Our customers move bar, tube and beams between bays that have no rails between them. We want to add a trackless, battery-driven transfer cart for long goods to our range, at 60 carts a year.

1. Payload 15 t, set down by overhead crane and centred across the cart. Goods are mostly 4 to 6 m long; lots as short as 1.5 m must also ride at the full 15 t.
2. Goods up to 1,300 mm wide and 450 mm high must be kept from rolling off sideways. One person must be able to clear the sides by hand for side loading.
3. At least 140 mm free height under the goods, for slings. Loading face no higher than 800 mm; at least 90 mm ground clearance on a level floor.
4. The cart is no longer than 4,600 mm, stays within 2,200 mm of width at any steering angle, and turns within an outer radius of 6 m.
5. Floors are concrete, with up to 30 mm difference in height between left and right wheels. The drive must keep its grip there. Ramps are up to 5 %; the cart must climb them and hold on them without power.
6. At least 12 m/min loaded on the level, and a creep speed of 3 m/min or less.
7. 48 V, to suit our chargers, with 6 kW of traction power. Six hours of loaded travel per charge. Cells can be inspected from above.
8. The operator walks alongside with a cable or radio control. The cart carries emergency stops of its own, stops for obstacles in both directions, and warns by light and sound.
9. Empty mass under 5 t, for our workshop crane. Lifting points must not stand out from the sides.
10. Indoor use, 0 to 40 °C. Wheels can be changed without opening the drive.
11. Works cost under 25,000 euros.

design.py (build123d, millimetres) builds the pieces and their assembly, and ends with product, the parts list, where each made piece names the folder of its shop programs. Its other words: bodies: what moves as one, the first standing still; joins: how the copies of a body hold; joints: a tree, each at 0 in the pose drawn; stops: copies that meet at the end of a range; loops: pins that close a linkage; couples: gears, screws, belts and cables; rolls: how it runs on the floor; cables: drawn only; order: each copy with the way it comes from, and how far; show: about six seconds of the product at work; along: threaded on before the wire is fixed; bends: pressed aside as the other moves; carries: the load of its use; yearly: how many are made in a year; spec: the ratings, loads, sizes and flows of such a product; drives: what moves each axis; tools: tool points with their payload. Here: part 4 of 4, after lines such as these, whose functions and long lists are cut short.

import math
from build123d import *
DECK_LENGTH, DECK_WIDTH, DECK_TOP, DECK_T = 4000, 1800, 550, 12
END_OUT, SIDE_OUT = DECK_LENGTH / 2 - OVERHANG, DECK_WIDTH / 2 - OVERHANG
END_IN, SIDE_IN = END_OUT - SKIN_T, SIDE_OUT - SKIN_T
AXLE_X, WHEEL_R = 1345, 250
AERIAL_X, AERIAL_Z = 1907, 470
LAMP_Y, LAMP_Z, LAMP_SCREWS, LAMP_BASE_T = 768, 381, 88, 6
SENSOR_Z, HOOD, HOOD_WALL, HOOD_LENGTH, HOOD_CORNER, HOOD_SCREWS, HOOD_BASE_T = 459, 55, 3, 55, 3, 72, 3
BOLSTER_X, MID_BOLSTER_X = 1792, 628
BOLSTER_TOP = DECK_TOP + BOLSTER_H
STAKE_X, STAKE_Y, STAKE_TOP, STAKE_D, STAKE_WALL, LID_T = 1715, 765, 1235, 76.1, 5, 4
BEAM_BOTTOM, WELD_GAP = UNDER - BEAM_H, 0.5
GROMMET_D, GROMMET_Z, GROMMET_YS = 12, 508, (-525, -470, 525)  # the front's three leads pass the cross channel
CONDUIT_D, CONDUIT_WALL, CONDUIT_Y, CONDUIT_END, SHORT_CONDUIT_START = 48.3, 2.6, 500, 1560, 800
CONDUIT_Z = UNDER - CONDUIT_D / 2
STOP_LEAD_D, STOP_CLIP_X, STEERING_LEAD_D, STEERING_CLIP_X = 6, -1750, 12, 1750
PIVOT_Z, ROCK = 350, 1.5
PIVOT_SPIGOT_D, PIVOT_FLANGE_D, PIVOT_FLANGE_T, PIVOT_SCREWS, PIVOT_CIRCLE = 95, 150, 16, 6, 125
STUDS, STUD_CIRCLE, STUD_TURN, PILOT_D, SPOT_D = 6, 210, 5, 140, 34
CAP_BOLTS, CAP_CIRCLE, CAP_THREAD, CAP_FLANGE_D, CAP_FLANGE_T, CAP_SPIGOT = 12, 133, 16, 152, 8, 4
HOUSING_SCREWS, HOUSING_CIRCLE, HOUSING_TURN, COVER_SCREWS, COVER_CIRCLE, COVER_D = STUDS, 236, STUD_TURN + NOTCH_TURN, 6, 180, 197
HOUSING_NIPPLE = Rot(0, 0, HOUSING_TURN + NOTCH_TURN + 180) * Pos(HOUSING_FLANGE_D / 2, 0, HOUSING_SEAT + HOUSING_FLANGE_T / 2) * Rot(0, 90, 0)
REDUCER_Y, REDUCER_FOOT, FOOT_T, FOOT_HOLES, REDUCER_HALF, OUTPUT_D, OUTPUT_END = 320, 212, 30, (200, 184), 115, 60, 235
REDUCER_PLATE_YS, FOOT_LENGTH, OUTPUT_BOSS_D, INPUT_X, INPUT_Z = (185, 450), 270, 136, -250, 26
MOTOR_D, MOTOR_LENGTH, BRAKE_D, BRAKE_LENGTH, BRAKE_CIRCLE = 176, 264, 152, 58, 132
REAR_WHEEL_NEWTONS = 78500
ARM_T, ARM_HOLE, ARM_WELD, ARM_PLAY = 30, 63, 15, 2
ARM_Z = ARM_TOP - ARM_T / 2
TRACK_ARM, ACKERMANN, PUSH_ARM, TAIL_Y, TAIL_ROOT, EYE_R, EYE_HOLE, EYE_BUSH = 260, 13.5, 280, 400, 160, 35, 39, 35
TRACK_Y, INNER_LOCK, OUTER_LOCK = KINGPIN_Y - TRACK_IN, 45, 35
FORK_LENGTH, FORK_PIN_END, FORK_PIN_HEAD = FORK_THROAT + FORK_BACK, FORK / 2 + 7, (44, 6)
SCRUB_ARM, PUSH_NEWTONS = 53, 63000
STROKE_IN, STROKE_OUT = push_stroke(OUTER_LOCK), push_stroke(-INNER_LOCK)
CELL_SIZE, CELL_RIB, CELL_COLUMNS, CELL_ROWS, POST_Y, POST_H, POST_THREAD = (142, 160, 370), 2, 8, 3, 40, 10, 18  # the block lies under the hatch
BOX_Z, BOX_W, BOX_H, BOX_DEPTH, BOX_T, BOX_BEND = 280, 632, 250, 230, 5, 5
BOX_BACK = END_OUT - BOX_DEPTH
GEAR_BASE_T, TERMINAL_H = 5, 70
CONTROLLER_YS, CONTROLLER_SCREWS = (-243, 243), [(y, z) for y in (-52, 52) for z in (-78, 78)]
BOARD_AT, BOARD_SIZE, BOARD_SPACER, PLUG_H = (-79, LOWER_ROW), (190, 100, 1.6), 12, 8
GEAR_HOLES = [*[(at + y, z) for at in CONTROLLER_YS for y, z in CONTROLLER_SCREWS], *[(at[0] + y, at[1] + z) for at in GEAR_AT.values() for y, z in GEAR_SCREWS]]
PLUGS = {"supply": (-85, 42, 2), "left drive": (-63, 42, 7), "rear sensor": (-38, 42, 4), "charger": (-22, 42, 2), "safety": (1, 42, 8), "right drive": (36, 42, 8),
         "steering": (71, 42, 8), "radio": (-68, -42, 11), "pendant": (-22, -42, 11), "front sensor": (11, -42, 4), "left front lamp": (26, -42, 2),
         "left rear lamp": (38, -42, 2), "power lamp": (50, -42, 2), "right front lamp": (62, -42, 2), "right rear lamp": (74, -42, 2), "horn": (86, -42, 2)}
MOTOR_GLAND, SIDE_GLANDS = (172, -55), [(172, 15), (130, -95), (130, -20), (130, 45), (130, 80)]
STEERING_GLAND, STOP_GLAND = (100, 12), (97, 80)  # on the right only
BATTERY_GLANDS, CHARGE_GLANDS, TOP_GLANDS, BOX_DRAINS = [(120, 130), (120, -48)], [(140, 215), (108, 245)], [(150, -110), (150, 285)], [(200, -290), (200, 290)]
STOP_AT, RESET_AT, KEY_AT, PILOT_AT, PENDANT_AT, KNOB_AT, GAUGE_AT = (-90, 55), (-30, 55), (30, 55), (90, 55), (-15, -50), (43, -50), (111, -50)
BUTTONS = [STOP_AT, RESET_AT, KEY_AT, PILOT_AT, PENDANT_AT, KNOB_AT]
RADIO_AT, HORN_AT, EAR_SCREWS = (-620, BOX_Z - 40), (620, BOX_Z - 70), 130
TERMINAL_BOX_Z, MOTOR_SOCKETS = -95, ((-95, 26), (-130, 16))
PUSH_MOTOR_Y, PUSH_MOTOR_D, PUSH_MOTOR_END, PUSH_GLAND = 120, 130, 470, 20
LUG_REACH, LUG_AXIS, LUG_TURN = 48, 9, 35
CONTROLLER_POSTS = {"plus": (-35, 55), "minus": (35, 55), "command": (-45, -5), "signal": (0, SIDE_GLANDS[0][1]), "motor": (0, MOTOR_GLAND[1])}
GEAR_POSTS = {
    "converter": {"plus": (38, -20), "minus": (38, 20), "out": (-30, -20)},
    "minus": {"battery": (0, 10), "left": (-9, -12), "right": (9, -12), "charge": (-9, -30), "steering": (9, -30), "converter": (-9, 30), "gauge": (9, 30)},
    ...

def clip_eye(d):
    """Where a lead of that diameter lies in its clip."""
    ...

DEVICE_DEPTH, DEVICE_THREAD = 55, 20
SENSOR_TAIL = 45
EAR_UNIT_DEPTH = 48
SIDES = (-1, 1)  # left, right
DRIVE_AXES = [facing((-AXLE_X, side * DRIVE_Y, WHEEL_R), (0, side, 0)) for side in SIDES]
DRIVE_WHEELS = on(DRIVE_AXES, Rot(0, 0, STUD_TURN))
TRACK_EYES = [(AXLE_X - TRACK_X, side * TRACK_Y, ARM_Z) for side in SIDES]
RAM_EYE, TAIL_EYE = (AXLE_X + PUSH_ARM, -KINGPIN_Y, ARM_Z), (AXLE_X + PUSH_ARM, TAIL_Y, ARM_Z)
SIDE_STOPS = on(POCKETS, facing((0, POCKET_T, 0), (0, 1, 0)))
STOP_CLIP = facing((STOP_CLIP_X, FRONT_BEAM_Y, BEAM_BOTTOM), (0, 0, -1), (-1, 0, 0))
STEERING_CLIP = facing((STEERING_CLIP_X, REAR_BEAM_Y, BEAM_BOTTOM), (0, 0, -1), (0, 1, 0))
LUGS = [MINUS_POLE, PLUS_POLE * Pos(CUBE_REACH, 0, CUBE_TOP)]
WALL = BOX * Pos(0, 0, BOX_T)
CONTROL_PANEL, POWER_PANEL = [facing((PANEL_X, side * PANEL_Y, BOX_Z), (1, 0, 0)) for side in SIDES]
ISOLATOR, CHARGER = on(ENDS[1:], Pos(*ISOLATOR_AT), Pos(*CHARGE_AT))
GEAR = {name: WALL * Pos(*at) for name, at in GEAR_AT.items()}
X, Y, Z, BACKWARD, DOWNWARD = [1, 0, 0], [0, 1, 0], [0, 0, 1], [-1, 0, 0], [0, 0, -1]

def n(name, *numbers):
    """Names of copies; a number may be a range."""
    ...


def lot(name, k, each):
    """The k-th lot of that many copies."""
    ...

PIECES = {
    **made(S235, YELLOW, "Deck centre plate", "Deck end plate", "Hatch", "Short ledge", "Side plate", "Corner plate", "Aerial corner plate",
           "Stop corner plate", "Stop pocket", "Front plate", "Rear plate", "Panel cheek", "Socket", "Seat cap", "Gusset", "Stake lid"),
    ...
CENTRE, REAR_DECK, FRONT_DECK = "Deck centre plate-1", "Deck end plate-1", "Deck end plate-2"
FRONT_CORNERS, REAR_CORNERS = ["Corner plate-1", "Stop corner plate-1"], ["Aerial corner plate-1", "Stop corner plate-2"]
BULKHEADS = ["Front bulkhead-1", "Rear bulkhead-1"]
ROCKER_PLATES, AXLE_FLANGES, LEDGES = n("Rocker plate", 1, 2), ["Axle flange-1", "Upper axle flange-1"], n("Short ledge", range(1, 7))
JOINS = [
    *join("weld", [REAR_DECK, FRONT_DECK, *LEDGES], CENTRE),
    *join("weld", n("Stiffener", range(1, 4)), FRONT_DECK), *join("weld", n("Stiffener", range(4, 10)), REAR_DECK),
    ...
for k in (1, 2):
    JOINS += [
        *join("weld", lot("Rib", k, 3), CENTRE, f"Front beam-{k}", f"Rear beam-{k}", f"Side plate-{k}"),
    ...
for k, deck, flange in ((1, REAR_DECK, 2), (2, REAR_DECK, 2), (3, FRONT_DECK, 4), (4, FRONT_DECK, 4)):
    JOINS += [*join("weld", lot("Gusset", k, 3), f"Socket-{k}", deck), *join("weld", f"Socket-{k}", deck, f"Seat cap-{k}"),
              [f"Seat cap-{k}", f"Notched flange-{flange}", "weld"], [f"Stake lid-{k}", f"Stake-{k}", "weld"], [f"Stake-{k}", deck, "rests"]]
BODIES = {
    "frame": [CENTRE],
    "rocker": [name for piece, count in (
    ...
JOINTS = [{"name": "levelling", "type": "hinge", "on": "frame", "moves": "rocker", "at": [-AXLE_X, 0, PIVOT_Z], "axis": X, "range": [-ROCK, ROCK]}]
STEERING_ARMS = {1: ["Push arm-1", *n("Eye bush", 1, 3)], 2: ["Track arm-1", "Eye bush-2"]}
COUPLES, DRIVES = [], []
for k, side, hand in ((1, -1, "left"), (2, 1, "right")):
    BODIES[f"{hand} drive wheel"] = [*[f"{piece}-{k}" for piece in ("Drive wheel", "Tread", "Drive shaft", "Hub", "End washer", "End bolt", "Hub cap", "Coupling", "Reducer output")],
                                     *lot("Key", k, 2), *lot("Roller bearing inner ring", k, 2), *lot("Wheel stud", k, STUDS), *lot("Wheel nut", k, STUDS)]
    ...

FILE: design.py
JOINTS += [
    {"name": "tie rod eye", "type": "hinge", "on": "left knuckle", "moves": "tie rod", "at": list(TRACK_EYES[0]), "axis": Z},
    {"name": "push rod eye", "type": "hinge", "on": "frame", "moves": "push rod", "at": list(TAIL_EYE), "axis": Z},
    {"name": "steering", "type": "slide", "on": "push rod", "moves": "ram", "at": list(TAIL_EYE), "axis": [0, -1, 0], "range": [STROKE_IN, STROKE_OUT]},
]
DRIVES.append({"joint": "steering", "by": ["Push rod body-1", "Push rod ram-1"], "rated": PUSH_NEWTONS, "peak": 1.1 * PUSH_NEWTONS, "speed": 20, "brake": True})


def put(names, way=None, travel=60, **more):
    return {"put": [names] if isinstance(names, str) else names, **({"from": list(way), "travel": travel} if way else {}), **more}


def group(name, steps, way=None, travel=60, **more):
    """Built on the bench, then put in as one."""
    return [{"group": name, "steps": steps}, put(f"@{name}", way, travel, **more)]


def frame_steps():
    """The frame is built upside down on its deck, then turned over for the bolsters."""
    order = [put(CENTRE), put(REAR_DECK, X), put(FRONT_DECK, BACKWARD)]
    for names in ([*LEDGES, *n("Stiffener", range(1, 10)), *n("Long conduit", 1, 2), "Short conduit-1"],
                  [*n("Front beam", 1, 2), *n("Rear beam", 1, 2)], [*BULKHEADS, *n("Rib", range(1, 7)), *n("Pivot plate", 1, 2)],
                  [*n("Stop block", 1, 2), "Cross channel-1", *n("Front outrigger", 1, 2), *n("Rear outrigger", 1, 2)],
                  [*n("Front stay", 1, 2), *n("Rear stay", 1, 2)]):
        order.append(put(names, DOWNWARD, 450))
    # The rear axle is welded with its pads, stress relieved, and its bores are ground in line; after that only the pads are welded to the beams.
    order += group("rear axle", [put("Axle flange-1"), put(n("Axle web", 1, 2), Z), put("Upper axle flange-1", Z), put("Tail arm-1", X), put(n("Axle pad", 1, 2), Z)], DOWNWARD, 300)
    order += [put("Side plate-1", (0, -1, 0)), put([FRONT_CORNERS[0], REAR_CORNERS[0]], (0, -1, 0)), put("Side plate-2", Y)]
    for k in (1, 2):
        order += group(f"stop corner {k}", [put(f"Stop corner plate-{k}"), put(f"Stop pocket-{k}", (0, -1, 0))], Y)
    order += [put("Front plate-1", BACKWARD), put("Rear plate-1", X), put(n("Panel cheek", 1, 2), X)]
    for k, flanges in enumerate((n("Notched flange", 1, 2), n("Notched flange", 3, 4), n("Bolster flange", 1, 2)), 1):
        order += group(f"bolster {k}", [put(flanges[0]), put(f"Bolster web-{k}", Z), put(flanges[1], Z)], Z)
    for k in range(1, 5):
        order += group(f"seat {k}", [put(f"Socket-{k}"), put(lot("Gusset", k, 3), Z, 200), put(f"Seat cap-{k}", Z)], Z, 200)
    return order + [put(n("Grommet", 1, 2, 3), X, 20)] + [put(lot("Conduit bush", k, 3), path=[[end * 20, 0, 0], [0, 0, -450]]) for k, end in ((1, -1), (2, 1))]


def rocker_steps():
    bench = [put("Rocker plate-1"), put([*n("Reducer plate", 1, 2), *n("Guard roof", 1, 2)], X), put("Rocker plate-2", X), put("Bearing plate-1", (0, -1, 0)), put("Bearing plate-2", Y),
             put([*n("Buffer bracket", 1, 2), "Pivot bush-2"], X), put("Pivot bush-1", BACKWARD), put(n("Buffer", 1, 2), Z)]
    order = group("rocker", bench, DOWNWARD, 450)
    for k, out, inward in ((1, BACKWARD, X), (2, X, BACKWARD)):
        order += [*group(f"trunnion {k}", [put(f"Pivot pin-{k}"), put(f"Pivot shim-{k}", inward)], out, 70), put(lot("Pivot screw", k, PIVOT_SCREWS), out, 40),
                  put(f"Grease nipple-{k + 2}", out, 20)]
    return order


def drive_steps(k, side):
    out, inward, key_way = (0, side, 0), (0, -side, 0), DRIVE_WHEELS[k - 1].x_axis.direction
    nipple_way = (DRIVE_AXES[k - 1] * HOUSING_NIPPLE).z_axis.direction
    bearing = lambda i: [f"Roller bearing inner ring-{i}", f"Roller bearing outer ring-{i}"]
    return [
        *group(f"geared motor {k}", [
            put([f"Reducer case-{k}", f"Reducer output-{k}", f"Reducer input-{k}"]), put([f"Motor stator-{k}", f"Motor rotor-{k}"], BACKWARD, 90),
            put(lot("Motor screw", k, 4), BACKWARD), put([f"Brake body-{k}", f"Brake disc-{k}"], BACKWARD), put(lot("Brake screw", k, 3), BACKWARD, 90),
            put(lot("Foot shim", k, 4), Z)], DOWNWARD, 450),
        put(lot("Foot washer", k, 4), DOWNWARD), put(lot("Foot screw", k, 4), DOWNWARD, 80),
        *group(f"bearing unit {k}", [
            put(f"Bearing housing-{k}"), put(f"Shaft seal-{2 * k}", out),
            *group(f"shaft {k}", [put(f"Drive shaft-{k}"), put(bearing(2 * k - 1), inward, 150), put(bearing(2 * k), out, 150)], inward, 220),
            *group(f"cover {k}", [put(f"Housing cover-{k}"), put(f"Shaft seal-{2 * k - 1}", inward)], inward, 110),
            put(lot("Cover screw", k, COVER_SCREWS), inward), put(lot("Key", k, 2), key_way, 30),
            # Hub and coupling are pressed on in turn, each with the shaft's other end on the press's table.
            *group(f"hub {k}", [put(f"Hub-{k}"), put(lot("Wheel stud", k, STUDS), inward, 80)], out, 120), put(f"Coupling-{k}", inward, 100),
            put(f"End washer-{k}", out), put(f"End bolt-{k}", out), put(f"Hub cap-{k}", out), put(f"Grease nipple-{k}", nipple_way)], out, 480),
        put(lot("Housing screw", k, HOUSING_SCREWS), out, 220),
        *group(f"guard {k}", [put(f"Coupling guard-{k}"), put(f"Guard end-{k}", inward, 20)], DOWNWARD, 380),
        put(lot("Guard screw", 2 * k - 1, 2), BACKWARD, 30), put(lot("Guard screw", 2 * k, 2), X, 30),
        *group(f"drive wheel {k}", [put(f"Drive wheel-{k}"), put(f"Tread-{k}", in_place="poured")], out, 250), put(lot("Wheel nut", k, STUDS), out),
    ]


def steering_steps():
    order = [put(n("Kingpin bush", 1, 2), DOWNWARD), put("Eye bush-4", Z)]
    for k, side in enumerate(SIDES, 1):
        out, (arm, *bushes) = (0, side, 0), STEERING_ARMS[k]
        # The thrust bush is drawn up into its seat by a bolt through its bore. The knuckle goes in low, so that the V-ring passes under it.
        bench = [put(f"Knuckle-{k}"), put(arm, DOWNWARD), put(bushes, DOWNWARD), put(f"Thrust bearing lower ring-{k}", Z), put(f"Thrust seal-{k}", Z)]
        order += [put(f"Thrust bush-{k}", path=[[0, 0, -50], [0, side * 400, 0]]),
                  *group(f"knuckle {k}", bench, path=[[0, 0, 0.2 - ARM_PLAY], [0, side * 420, 0]]), put(f"Kingpin-{k}", DOWNWARD, 240),
                  put(f"Kingpin screw-{k}", (-side, 0, 0)), put(f"Grease nipple-{2 * k + 3}", Z, 20), put(f"Grease nipple-{2 * k + 4}", DOWNWARD)]
    forks = [step for k, side in enumerate(SIDES, 1) for step in group(f"fork {k}", [put(f"Tie fork-{k}"), put(f"Fork nut-{k}", (0, -side, 0), 70)], (0, side, 0))]
    return [*order, *group("tie rod", [put("Tie rod-1"), *forks], path=[[-90, 0, 0], [0, 0, -300]]), put(["Push rod body-1", "Push rod ram-1"], path=[[90, 0, 0], [0, 0, -350]]),
            *[put(names, path=[[0, 0, lift], [end * 90, 0, 0], [0, 0, -350]])
              for k, end in ((1, -1), (2, 1)) for names, lift in ((lot("Fork pin", k, 2), 85), (lot("Grease nipple", k + 4, 2), 20))],
            put(n("Circlip", range(1, 5)), DOWNWARD, 20), put(n("Pin screw", 1, 3), (0, -1, 0), 25), put(n("Pin screw", 2, 4), Y, 25)]


def carrier_steps(k, side):
    out, inward = (0, side, 0), (0, -side, 0)
    bearing = lambda i: [f"Taper bearing cup-{i}", f"Taper bearing cone-{i}"]
    return [*group(f"carrier wheel {k}", [put(f"Carrier wheel-{k}"), put(f"Tread-{k + 2}", in_place="poured"), put(bearing(2 * k - 1), inward, 80), put(f"Wheel seal-{k}", inward)], out, 260),
            put(bearing(2 * k), out, 100), put(f"Spindle nut-{k}", out), put(f"Bearing cap-{k}", out), put(lot("Cap bolt", k, CAP_BOLTS), out)]


def electric_steps():
    gear = [*n("Motor controller", 1, 2), "Steering driver-1", "Main fuse-1", "Contactor-1", "Branch fuses-1", "Minus block-1", "Converter-1", "Safety relay-1",
            "Precharge resistor-1"]
    screws, roof = len(GEAR_HOLES), zip([*n("Battery gland", 1, 2), *n("Charge gland", 1, 2), *n("Small gland", 11, 12)], [*BATTERY_GLANDS, *CHARGE_GLANDS, *TOP_GLANDS])
    cells = [[f"Cell-{i * CELL_ROWS + j + 1}" for i in range(column, CELL_COLUMNS, 2) for j in range(row, CELL_ROWS, 2)] for column in (0, 1) for row in (0, 1)]
    order = [put(["Radio receiver-1", "Horn-1"], BACKWARD), put(n("Unit screw", range(screws + 1, screws + 5)), BACKWARD), put(["Aerial-1", "Rating plate-1"], (0, -1, 0)),
             put(["Isolator-1", "Charging socket-1"], X, 80), put(n("Barrel nut", 2, 3), BACKWARD, 70),
             put(n("Stop button", 2, 3), Y, 90), put(n("Button nut", len(BUTTONS) + 1, len(BUTTONS) + 2), (0, -1, 0), 60),
             put(["Small cable clip-1", "Large cable clip-1"], DOWNWARD), put(n("Unit screw", screws + 9, screws + 10), DOWNWARD)]
    for k, out, inward in ((1, BACKWARD, X), (2, X, BACKWARD)):
        order += [*group(f"hood {k}", [put(f"Hood base-{k}"), put(f"Hood-{k}", out)], out), put(n("Unit screw", screws + 3 + 2 * k, screws + 4 + 2 * k), out),
                  put(f"Obstacle sensor-{k}", out, 120), put(f"Sensor nut-{k}", inward, 50),
                  *[put([f"Lamp base-{i}", f"Lamp lens-{i}"], out) for i in (2 * k - 1, 2 * k)], put(lot("Lamp screw", k, 4), out)]
    return [
        *order,
        *group("control box", [put("Box shell-1"), put("Box roof-1", Z), put("Box floor-1", DOWNWARD), put("Box frame-1", X), put(n("Board spacer", range(1, 7)), X, 260),
                               put("Relay board-1", X, 260), put(n("Board screw", range(1, 7)), X), put(gear, X, 260), put(lot("Unit screw", 1, screws), X)], X, 260),
        put(n("Panel screw", range(1, 5)), X), put(["Motor gland-1", *lot("Small gland", 1, 5)], (0, -1, 0), 20), put(["Motor gland-2", *lot("Small gland", 2, 5), "Small gland-13", "Steering gland-1"], Y, 20),
        *[put(name, path=[[0, 0, 15], [-depth - 30, 0, 0], [0, 0, -420]]) for name, (depth, _) in roof],
        *group("power panel", [put("Power panel-1"), put("Panel strip-1", BACKWARD)], X, 80),
        *group("control panel", [put("Control panel-1"), put(["Stop button-1", "Reset button-1", "Key switch-1", "Power lamp-1", "Pendant socket-1", "Speed knob-1", "Charge gauge-1"], X, 80),
                                 put([*lot("Button nut", 1, len(BUTTONS)), "Barrel nut-1"], BACKWARD, 70)], X, 80),
        put(n("Panel screw", range(5, 13)), X),
        *group("battery", [put("Tray-1"), put(n("Tray end", 1, 2), Z, 280), put(n("Cell pad", range(1, 7)), Z, 200), *[put(names, Z, 400) for names in cells],
                           put([*n("Short link", range(1, 17)), *n("Long link", range(1, 8)), "Cable lug-1", "Battery fuse-1"], Z), put(n("Post bolt", range(1, 49)), Z),
                           put("Cable lug-2", Z), put("Fuse nut-1", Z)], DOWNWARD, 440),
        put(n("Tray washer", range(1, 9)), DOWNWARD), put(n("Tray screw", range(1, 9)), DOWNWARD),
    ]


ORDER = [*frame_steps(), *rocker_steps(), *drive_steps(1, -1), *drive_steps(2, 1), *steering_steps(), *carrier_steps(1, -1), *carrier_steps(2, 1), *electric_steps(),
         put("Hatch-1", Z), put(n("Hatch plug", 1, 2), Z), *[step for k in range(1, 5) for step in group(f"stake {k}", [put(f"Stake-{k}"), put(f"Stake lid-{k}", Z)], Z, 200)]]


def cable(d, colour, *way, start="frame", end="frame"):
    """Straight runs between these corners, each bent to 3.2 diameters; only its two ends may lie on moving bodies, unless both lie on the same one."""
    way = [Vector(*p) for p in way]
    ways = [(b - a).normalized() for a, b in zip(way, way[1:])]
    through = [(way[0], ways[0])]
    for corner, u, v in zip(way[1:], ways, ways[1:]):
        reach = 3.2 * d * math.tan(math.radians(u.get_angle(v)) / 2)
        through += [(corner - u * reach, u), (corner + v * reach, v)]
    through.append((way[-1], ways[-1]))
    bodies = [start, *[start if start == end else "frame"] * (len(through) - 2), end]
    return {"d": d, "finish": f"{colour} rubber", "through": [[body, [round(c, 1) for c in p], [round(c, 3) for c in u]] for body, (p, u) in zip(bodies, through)]}


def spot(place, *at):
    return tuple((place * Pos(*at)).position)


def behind(place, **terminals):
    """The terminals on the back of a panel device."""
    return {name.replace("_", " "): spot(place, *at, -DEVICE_DEPTH) for name, at in terminals.items()}


HANDS = ("left", "right")
TERMINALS = {
    **{f"{unit} {name}": spot(GEAR[unit], *at, TERMINAL_H) for unit, posts in GEAR_POSTS.items() for name, at in posts.items()},
    **{f"{hand} {name}": spot(WALL * Pos(y, 0), *at, TERMINAL_H) for hand, y in zip(HANDS, CONTROLLER_YS) for name, at in CONTROLLER_POSTS.items()},
    **{f"plug {name}": spot(WALL * Pos(*BOARD_AT), x, y, BOARD_SPACER + BOARD_SIZE[2] + PLUG_H) for name, (x, y, _) in PLUGS.items()},
    **{name: spot(CONTROL_PANEL, *at, -DEVICE_DEPTH) for name, at in (("stop", STOP_AT), ("reset", RESET_AT), ("power lamp", PILOT_AT), ("pendant", PENDANT_AT), ("knob", KNOB_AT))},
    **behind(CONTROL_PANEL * Pos(*KEY_AT), key_in=(5, 5), key_converter=(-5, 5), key_precharge=(5, -5), key_gauge=(-5, -5)),
    **behind(CONTROL_PANEL * Pos(*GAUGE_AT), gauge_plus=(-12, 0), gauge_minus=(12, 0)),
    **behind(ISOLATOR, isolator_in=(-15, 0), isolator_out=(15, 0)),
    **behind(CHARGER, socket_minus=(-15, 0), socket_plus=(15, 0), socket_pilot=(0, -14)),
}
# Leads inside the box: diameter, colour, both ends, the depth at which they cross the box, and how far they bow aside.
# Those to the control panel are long enough to draw it 100 out of the box.
JUMPERS = [
    (10, "red", "branch left", "left plus", 120, 10), (10, "red", "branch right", "right plus", 110, 0), (7, "red", "branch steering", "steering plus", 125, 0),
    (10, "black", "minus left", "left minus", 110, 0), (10, "black", "minus right", "right minus", 110, -10), (7, "black", "minus steering", "steering minus", 115, 0),
    (4, "red", "fuse control", "key in", 150, 0), (4, "red", "key converter", "converter plus", 145, -70), (4, "red", "key precharge", "precharge in", 155, 0),
    (4, "red", "precharge out", "branch precharge", 90, 0), (4, "red", "key gauge", "gauge plus", 170, 0), (4, "black", "gauge minus", "minus gauge", 95, -40),
    (4, "black", "minus converter", "converter minus", 95, 0), (6, "grey", "converter out", "plug supply", 95, 0), (7, "yellow", "plug safety", "safety board", 105, 0),
    (5, "yellow", "safety stop", "stop", 150, 0), (4, "yellow", "safety reset", "reset", 130, 0), (5, "yellow", "safety contactor", "contactor coil", 95, 0),
    (4, "grey", "steering knob", "knob", 100, 0), (6, "grey", "plug steering", "steering command", 105, 0), (6, "grey", "plug left drive", "left command", 95, 0),
    (6, "grey", "plug right drive", "right command", 105, 0), (7, "grey", "plug pendant", "pendant", 130, -70), (4, "grey", "plug power lamp", "power lamp", 170, 20),
]

# Leads that leave the box through a gland: depth and bow.
LEAVING = {
    "plug radio": (95, 0), "plug front sensor": (85, 0), "plug left front lamp": (85, -40), "plug left rear lamp": (115, 0),
    "safety front stop": (145, 0), "safety rear stop": (135, 20), "steering motor": (120, 0), "plug horn": (100, 0), "plug right front lamp": (130, 30), "plug right rear lamp": (110, 0),
    "plug rear sensor": (100, 0), "plug charger": (85, 0), "minus charge": (115, 0), "fuse charge": (110, 0),
}


def crossing(a, b, depth, bow):
    """From a terminal out to a level that far from the back of the box, and along that level toward b."""
    start, end = Vector(BOX_BACK + depth, *a[1:]), Vector(BOX_BACK + depth, *b[1:])
    return [a, start, *[(start + end) / 2 + Vector(X).cross(end - start).normalized() * bow] * bool(bow)]


def jumper(d, colour, start, end, depth, bow):
    a, b = TERMINALS[start], TERMINALS[end]
    return cable(d, colour, *crossing(a, b, depth, bow), (BOX_BACK + depth, *b[1:]), b)


def through_side(name, side, gland, y):
    """From a terminal out through a side gland, as far as y."""
    x, z = BOX_BACK + gland[0], BOX_Z + gland[1]
    mouth = (x, side * (BOX_W / 2 - 25), z)
    return [*(crossing(TERMINALS[name], mouth, *LEAVING[name]) + [mouth] if name in LEAVING else [TERMINALS[name], (x, *TERMINALS[name][1:])]), (x, side * y, z)]


def through_roof(name, gland, z):
    """From a terminal up through a roof gland, as far as z."""
    x, y = BOX_BACK + gland[0], gland[1]
    mouth = (x, y, BOX_Z + BOX_H / 2 - 40)
    return [*(crossing(TERMINALS[name], mouth, *LEAVING[name]) + [mouth] if name in LEAVING else [TERMINALS[name], (x, *TERMINALS[name][1:])]), (x, y, z)]


def to_front(name, side, gland, rise_x, lane, end_x, aside=0):
    """Out through a side gland, up (that far aside) and along a lane (y, z from the conduit's middle) to the front."""
    y, z = side * (CONDUIT_Y + lane[0]), CONDUIT_Z + lane[1]
    way = through_side(name, side, gland, abs(y) + aside)
    return [*way, (rise_x, *way[-1][1:]), (rise_x, way[-1][1], z), *[(CONDUIT_END + 40, y, z)] * bool(aside), (end_x, y, z)]


def drive_leads(side, hand):
    """Motor and signal lead hang in an S between conduit and motor, and follow the rocker."""
    socket_z, flange_x, y = WHEEL_R + INPUT_Z + MOTOR_D / 2 + 22, -AXLE_X + INPUT_X, side * REDUCER_Y
    brake_x, leads = flange_x - MOTOR_LENGTH - BRAKE_LENGTH / 2, []
    for name, d, colour, gland, rise_x, lane, (at, _) in (("motor", 20, "orange", MOTOR_GLAND, 1690, (-8, 2), MOTOR_SOCKETS[0]), ("signal", 9, "grey", SIDE_GLANDS[0], 1715, (9, 9), MOTOR_SOCKETS[1])):
        way = to_front(f"{hand} {name}", side, gland, rise_x, lane, flange_x + at)
        leads.append(cable(d, colour, *way, (*way[-1][:2], socket_z), (flange_x + at, y + side * 60, socket_z), end="rocker"))
    return [*leads, cable(6, "black", (flange_x + TERMINAL_BOX_Z - 55, y, socket_z), (brake_x, y, socket_z), (brake_x, y, WHEEL_R + INPUT_Z + BRAKE_D / 2), start="rocker", end="rocker")]


def lamp_leads(side, hand):
    low, tail, y = BEAM_BOTTOM - 45, END_IN - 5, side * GROMMET_YS[-1]
    front, rear = to_front(f"plug {hand} front lamp", side, SIDE_GLANDS[3], 1735, (12, -6), -1590, 30), through_side(f"plug {hand} rear lamp", side, SIDE_GLANDS[4], LAMP_Y - 60)
    return [cable(6, "black", *front, (-1660, y, GROMMET_Z), (-1900, y, GROMMET_Z), (-1900, y, low), (-1900, side * LAMP_Y, low), (-1900, side * LAMP_Y, LAMP_Z), (-tail, side * LAMP_Y, LAMP_Z)),
            cable(6, "black", *rear, (rear[-1][0], side * LAMP_Y, LAMP_Z), (tail, side * LAMP_Y, LAMP_Z))]


def control_leads():
    sensor_x, y, pilot = END_OUT + HOOD_BASE_T - SENSOR_TAIL, GROMMET_YS[1], TERMINALS["socket pilot"]
    front, rear = to_front("plug front sensor", -1, SIDE_GLANDS[2], 1755, (-1, 16), -1670), through_roof("plug rear sensor", TOP_GLANDS[0], SENSOR_Z)
    charger, (radio_y, radio_z), unit_x = through_roof("plug charger", TOP_GLANDS[1], pilot[2]), RADIO_AT, END_IN - EAR_UNIT_DEPTH
    leads = [cable(6, "black", *front, (-1750, y, GROMMET_Z), (-1880, y, GROMMET_Z), (-1880, -100, GROMMET_Z), (-1880, 0, SENSOR_Z), (-sensor_x, 0, SENSOR_Z)),
             cable(6, "black", *rear, (rear[-1][0], 0, SENSOR_Z), (sensor_x, 0, SENSOR_Z)), cable(5, "yellow", *charger, (charger[-1][0], *pilot[1:]), pilot),
             cable(4, "black", (unit_x, radio_y, radio_z + 50), (AERIAL_X, radio_y, radio_z + 50), (AERIAL_X, radio_y, AERIAL_Z), (AERIAL_X, 4 - SIDE_IN, AERIAL_Z))]
    for name, side, gland, (y, _) in (("radio", -1, SIDE_GLANDS[1], RADIO_AT), ("horn", 1, SIDE_GLANDS[1], HORN_AT)):
        way = through_side(f"plug {name}", side, gland, abs(y))
        leads.append(cable(7, "black", *way, (unit_x, *way[-1][1:])))
    return leads


def steering_lead():
    """Clipped under the right rear beam, some 200 from gland and push rod. Its last bend lies over the tail pin, so the push rod's 4 degrees of swing hardly move it."""
    x, y, z = spot(STEERING_CLIP, *clip_eye(STEERING_LEAD_D))
    tail_x, entry_z = TAIL_EYE[0], ARM_Z + PUSH_MOTOR_Y
    return cable(STEERING_LEAD_D, "black", *through_side("steering motor", 1, STEERING_GLAND, y), (x + 35, y, z), (x - 35, y, z), (tail_x, y, entry_z),
                 (tail_x, TAIL_Y - FORK_LENGTH + PUSH_GLAND, entry_z), end="push rod")


def stop_leads():
    """Four cores take both channels to each side stop and back; the front one's lead is clipped under the beam."""
    (x, _, z), y, lane = spot(STOP_CLIP, *clip_eye(STOP_LEAD_D)), SIDE_IN - 130, (-1, 16)
    front, rear = to_front("safety front stop", 1, SIDE_GLANDS[2], 1755, lane, x), through_side("safety rear stop", 1, STOP_GLAND, y)
    ends = [[(at[0], y, at[2]), at] for place in SIDE_STOPS for at in [spot(place, 0, 0, -DEVICE_DEPTH)]]
    return [cable(STOP_LEAD_D, "yellow", *front, (*front[-1][:2], z), (x, y, z), *ends[0]), cable(STOP_LEAD_D, "yellow", *rear, *ends[1])]


def from_battery(lug, z):
    """From a lug, over the middle of the cells and through the short conduit at that height."""
    start, bend = [spot(lug, LUG_REACH + run, 0, LUG_AXIS) for run in (0, 30)]
    return [start, bend, (bend[0] + 30, 0, z), (CONDUIT_END + 120, 0, z)]


def power_leads():
    isolator, upper, lower = TERMINALS["isolator in"], CONDUIT_Z + 6, CONDUIT_Z - 9
    leads = [cable(14, "red", *from_battery(LUGS[1], lower), (isolator[0] - 90, *isolator[1:]), isolator),
             cable(14, "black", *from_battery(LUGS[0], upper), *through_roof("minus battery", BATTERY_GLANDS[1], upper)[::-1])]
    for d, colour, start, gland, end in ((14, "red", "fuse in", BATTERY_GLANDS[0], "isolator out"), (10, "red", "fuse charge", CHARGE_GLANDS[1], "socket plus"),
                                         (10, "black", "minus charge", CHARGE_GLANDS[0], "socket minus")):
        leads.append(cable(d, colour, *through_roof(start, gland, TERMINALS[end][2]), TERMINALS[end]))
    # Two short bridges lie between neighbouring posts.
    beside = lambda name, y: Vector(TERMINALS[name]) + Vector(-7, y, 0)
    return leads + [cable(14, "red", beside(start, -7), beside(end, 7)) for start, end in (("fuse out", "contactor in"), ("contactor out", "branch in"))]


def harness():
    sides = [lead for side, hand in zip(SIDES, HANDS) for lead in (*drive_leads(side, hand), *lamp_leads(side, hand))]
    return [*power_leads(), *sides, *control_leads(), steering_lead(), *stop_leads(), *[jumper(*row) for row in JUMPERS]]


product = {
    "name": "Trackless battery transfer cart, 15 t",
    "yearly": 60,
    "pieces": PIECES,
    "bodies": BODIES,
    "joins": JOINS,
    "joints": JOINTS,
    "stops": [{"joint": "levelling", "at": side * ROCK, "between": ["Rocker plate-2", f"Stop block-{k}"]} for k, side in enumerate(SIDES, 1)],
    "bends": [[f"Buffer-{k}", f"Front beam-{k}"] for k in (1, 2)],
    "loops": [{"between": ["tie rod", "right knuckle"], "at": list(TRACK_EYES[1]), "axis": Z}, {"between": ["ram", "left knuckle"], "at": list(RAM_EYE), "axis": Z}],
    "couples": COUPLES,
    "drives": DRIVES,
    "rolls": {"along": BACKWARD, "wheels": [["left drive", "Tread-1"], ["right drive", "Tread-2"], ["left carrier", "Tread-3"], ["right carrier", "Tread-4"]]},
    "tools": [{"on": "Bolster flange-2", "at": [MID_BOLSTER_X, 0, BOLSTER_TOP], "payload_kg": 15000}],
    "carries": [{"on": ["Notched flange-2", "Notched flange-4", "Bolster flange-2"], "newtons": 147000}],
    # 48 V, from 24 cells of 400 Ah, 190 A lasting; neither pole is tied to the frame. A 300 A fuse sits on the plus post; from there
    # 50 mm2 by the short conduit, isolator, 250 A fuse and contactor to the branch fuses; back by the minus block.
    #   Each drive motor, 72 A and 120 A peak: its controller (125 A fuse, 25 mm2), 3 x 16 mm2 by the long conduit of its side.
    #   Its Hall sensors and brake: the controller's signal terminals, 8 cores by the same conduit; the brake's lead leaves the terminal box.
    #   Push rod, 46 A at full force, with brake, potentiometer and limit switches: steering driver (63 A fuse, 10 mm2), 2 x 6 mm2 and 6 cores in one cable.
    #   Charging socket, 50 A: 25 mm2, behind a 63 A fuse on the isolator's side of the main fuse.
    #   Behind the 10 A control fuse and the key switch: the gauge, which so reads the battery itself; the converter; and the precharge
    #   resistor, which fills the three drivers' capacitors past the open contactor (through the 5 A branch fuse) before the reset is pressed.
    # 24 V, from the converter, 8 A: the relay board, and from its plugs
    #   the safety relay, fed through the charger's pilot. Both its channels pass, in series, the panel's stop button, the two side stops
    #   (each on a lead of its own from the relay's terminals) and the pendant's or the radio's stop contacts.
    #   It feeds the contactor's coil, the drivers' enables and the brakes, and comes back only by the reset button and the contactor's mirror contact;
    #   the pendant, or the radio while the socket's cap is on: forward, reverse, left, right and fast. The cart creeps at 2 m/min unless fast is
    #   held, and the knob sets fast steplessly; forward and reverse each pass the sensor that looks that way, and only while all three drivers are ready;
    #   each controller lifts its own brake once it has torque, and sets it at rest or on a fault; four lamps and horn while the cart moves; power lamp.
    #   A lead from the board holds both poles and all signals of its unit. Behind the board's 6.3 A fuse, one of 1.6 A guards lamps, horn, sensors,
    #   pendant, radio and the charger's pilot; if it blows, the safety relay drops.
    # Pendant, transmitter and charger are loose items, and are left out
    "cables": harness(),
    "order": ORDER,
    "show": [{"move": {"roll": 900}, "seconds": 2}, {"move": {"steering": STROKE_OUT}, "seconds": 1}, {"move": {"steering": STROKE_IN}, "seconds": 1.5},
             {"move": {"steering": 0}, "seconds": 0.7}, {"move": {"roll": 0}, "seconds": 2}],
    "spec": {"size": [None, DECK_WIDTH, STAKE_TOP], "grams": 3550000, "volts": 48, "watts": 6000,
             "work": [{"drive": "steering", "by": "motor", "out": "left kingpin", "travel": INNER_LOCK + OUTER_LOCK - 1, "newtons": 2 * SCRUB_ARM * REAR_WHEEL_NEWTONS, "rated": PUSH_NEWTONS}]},
}
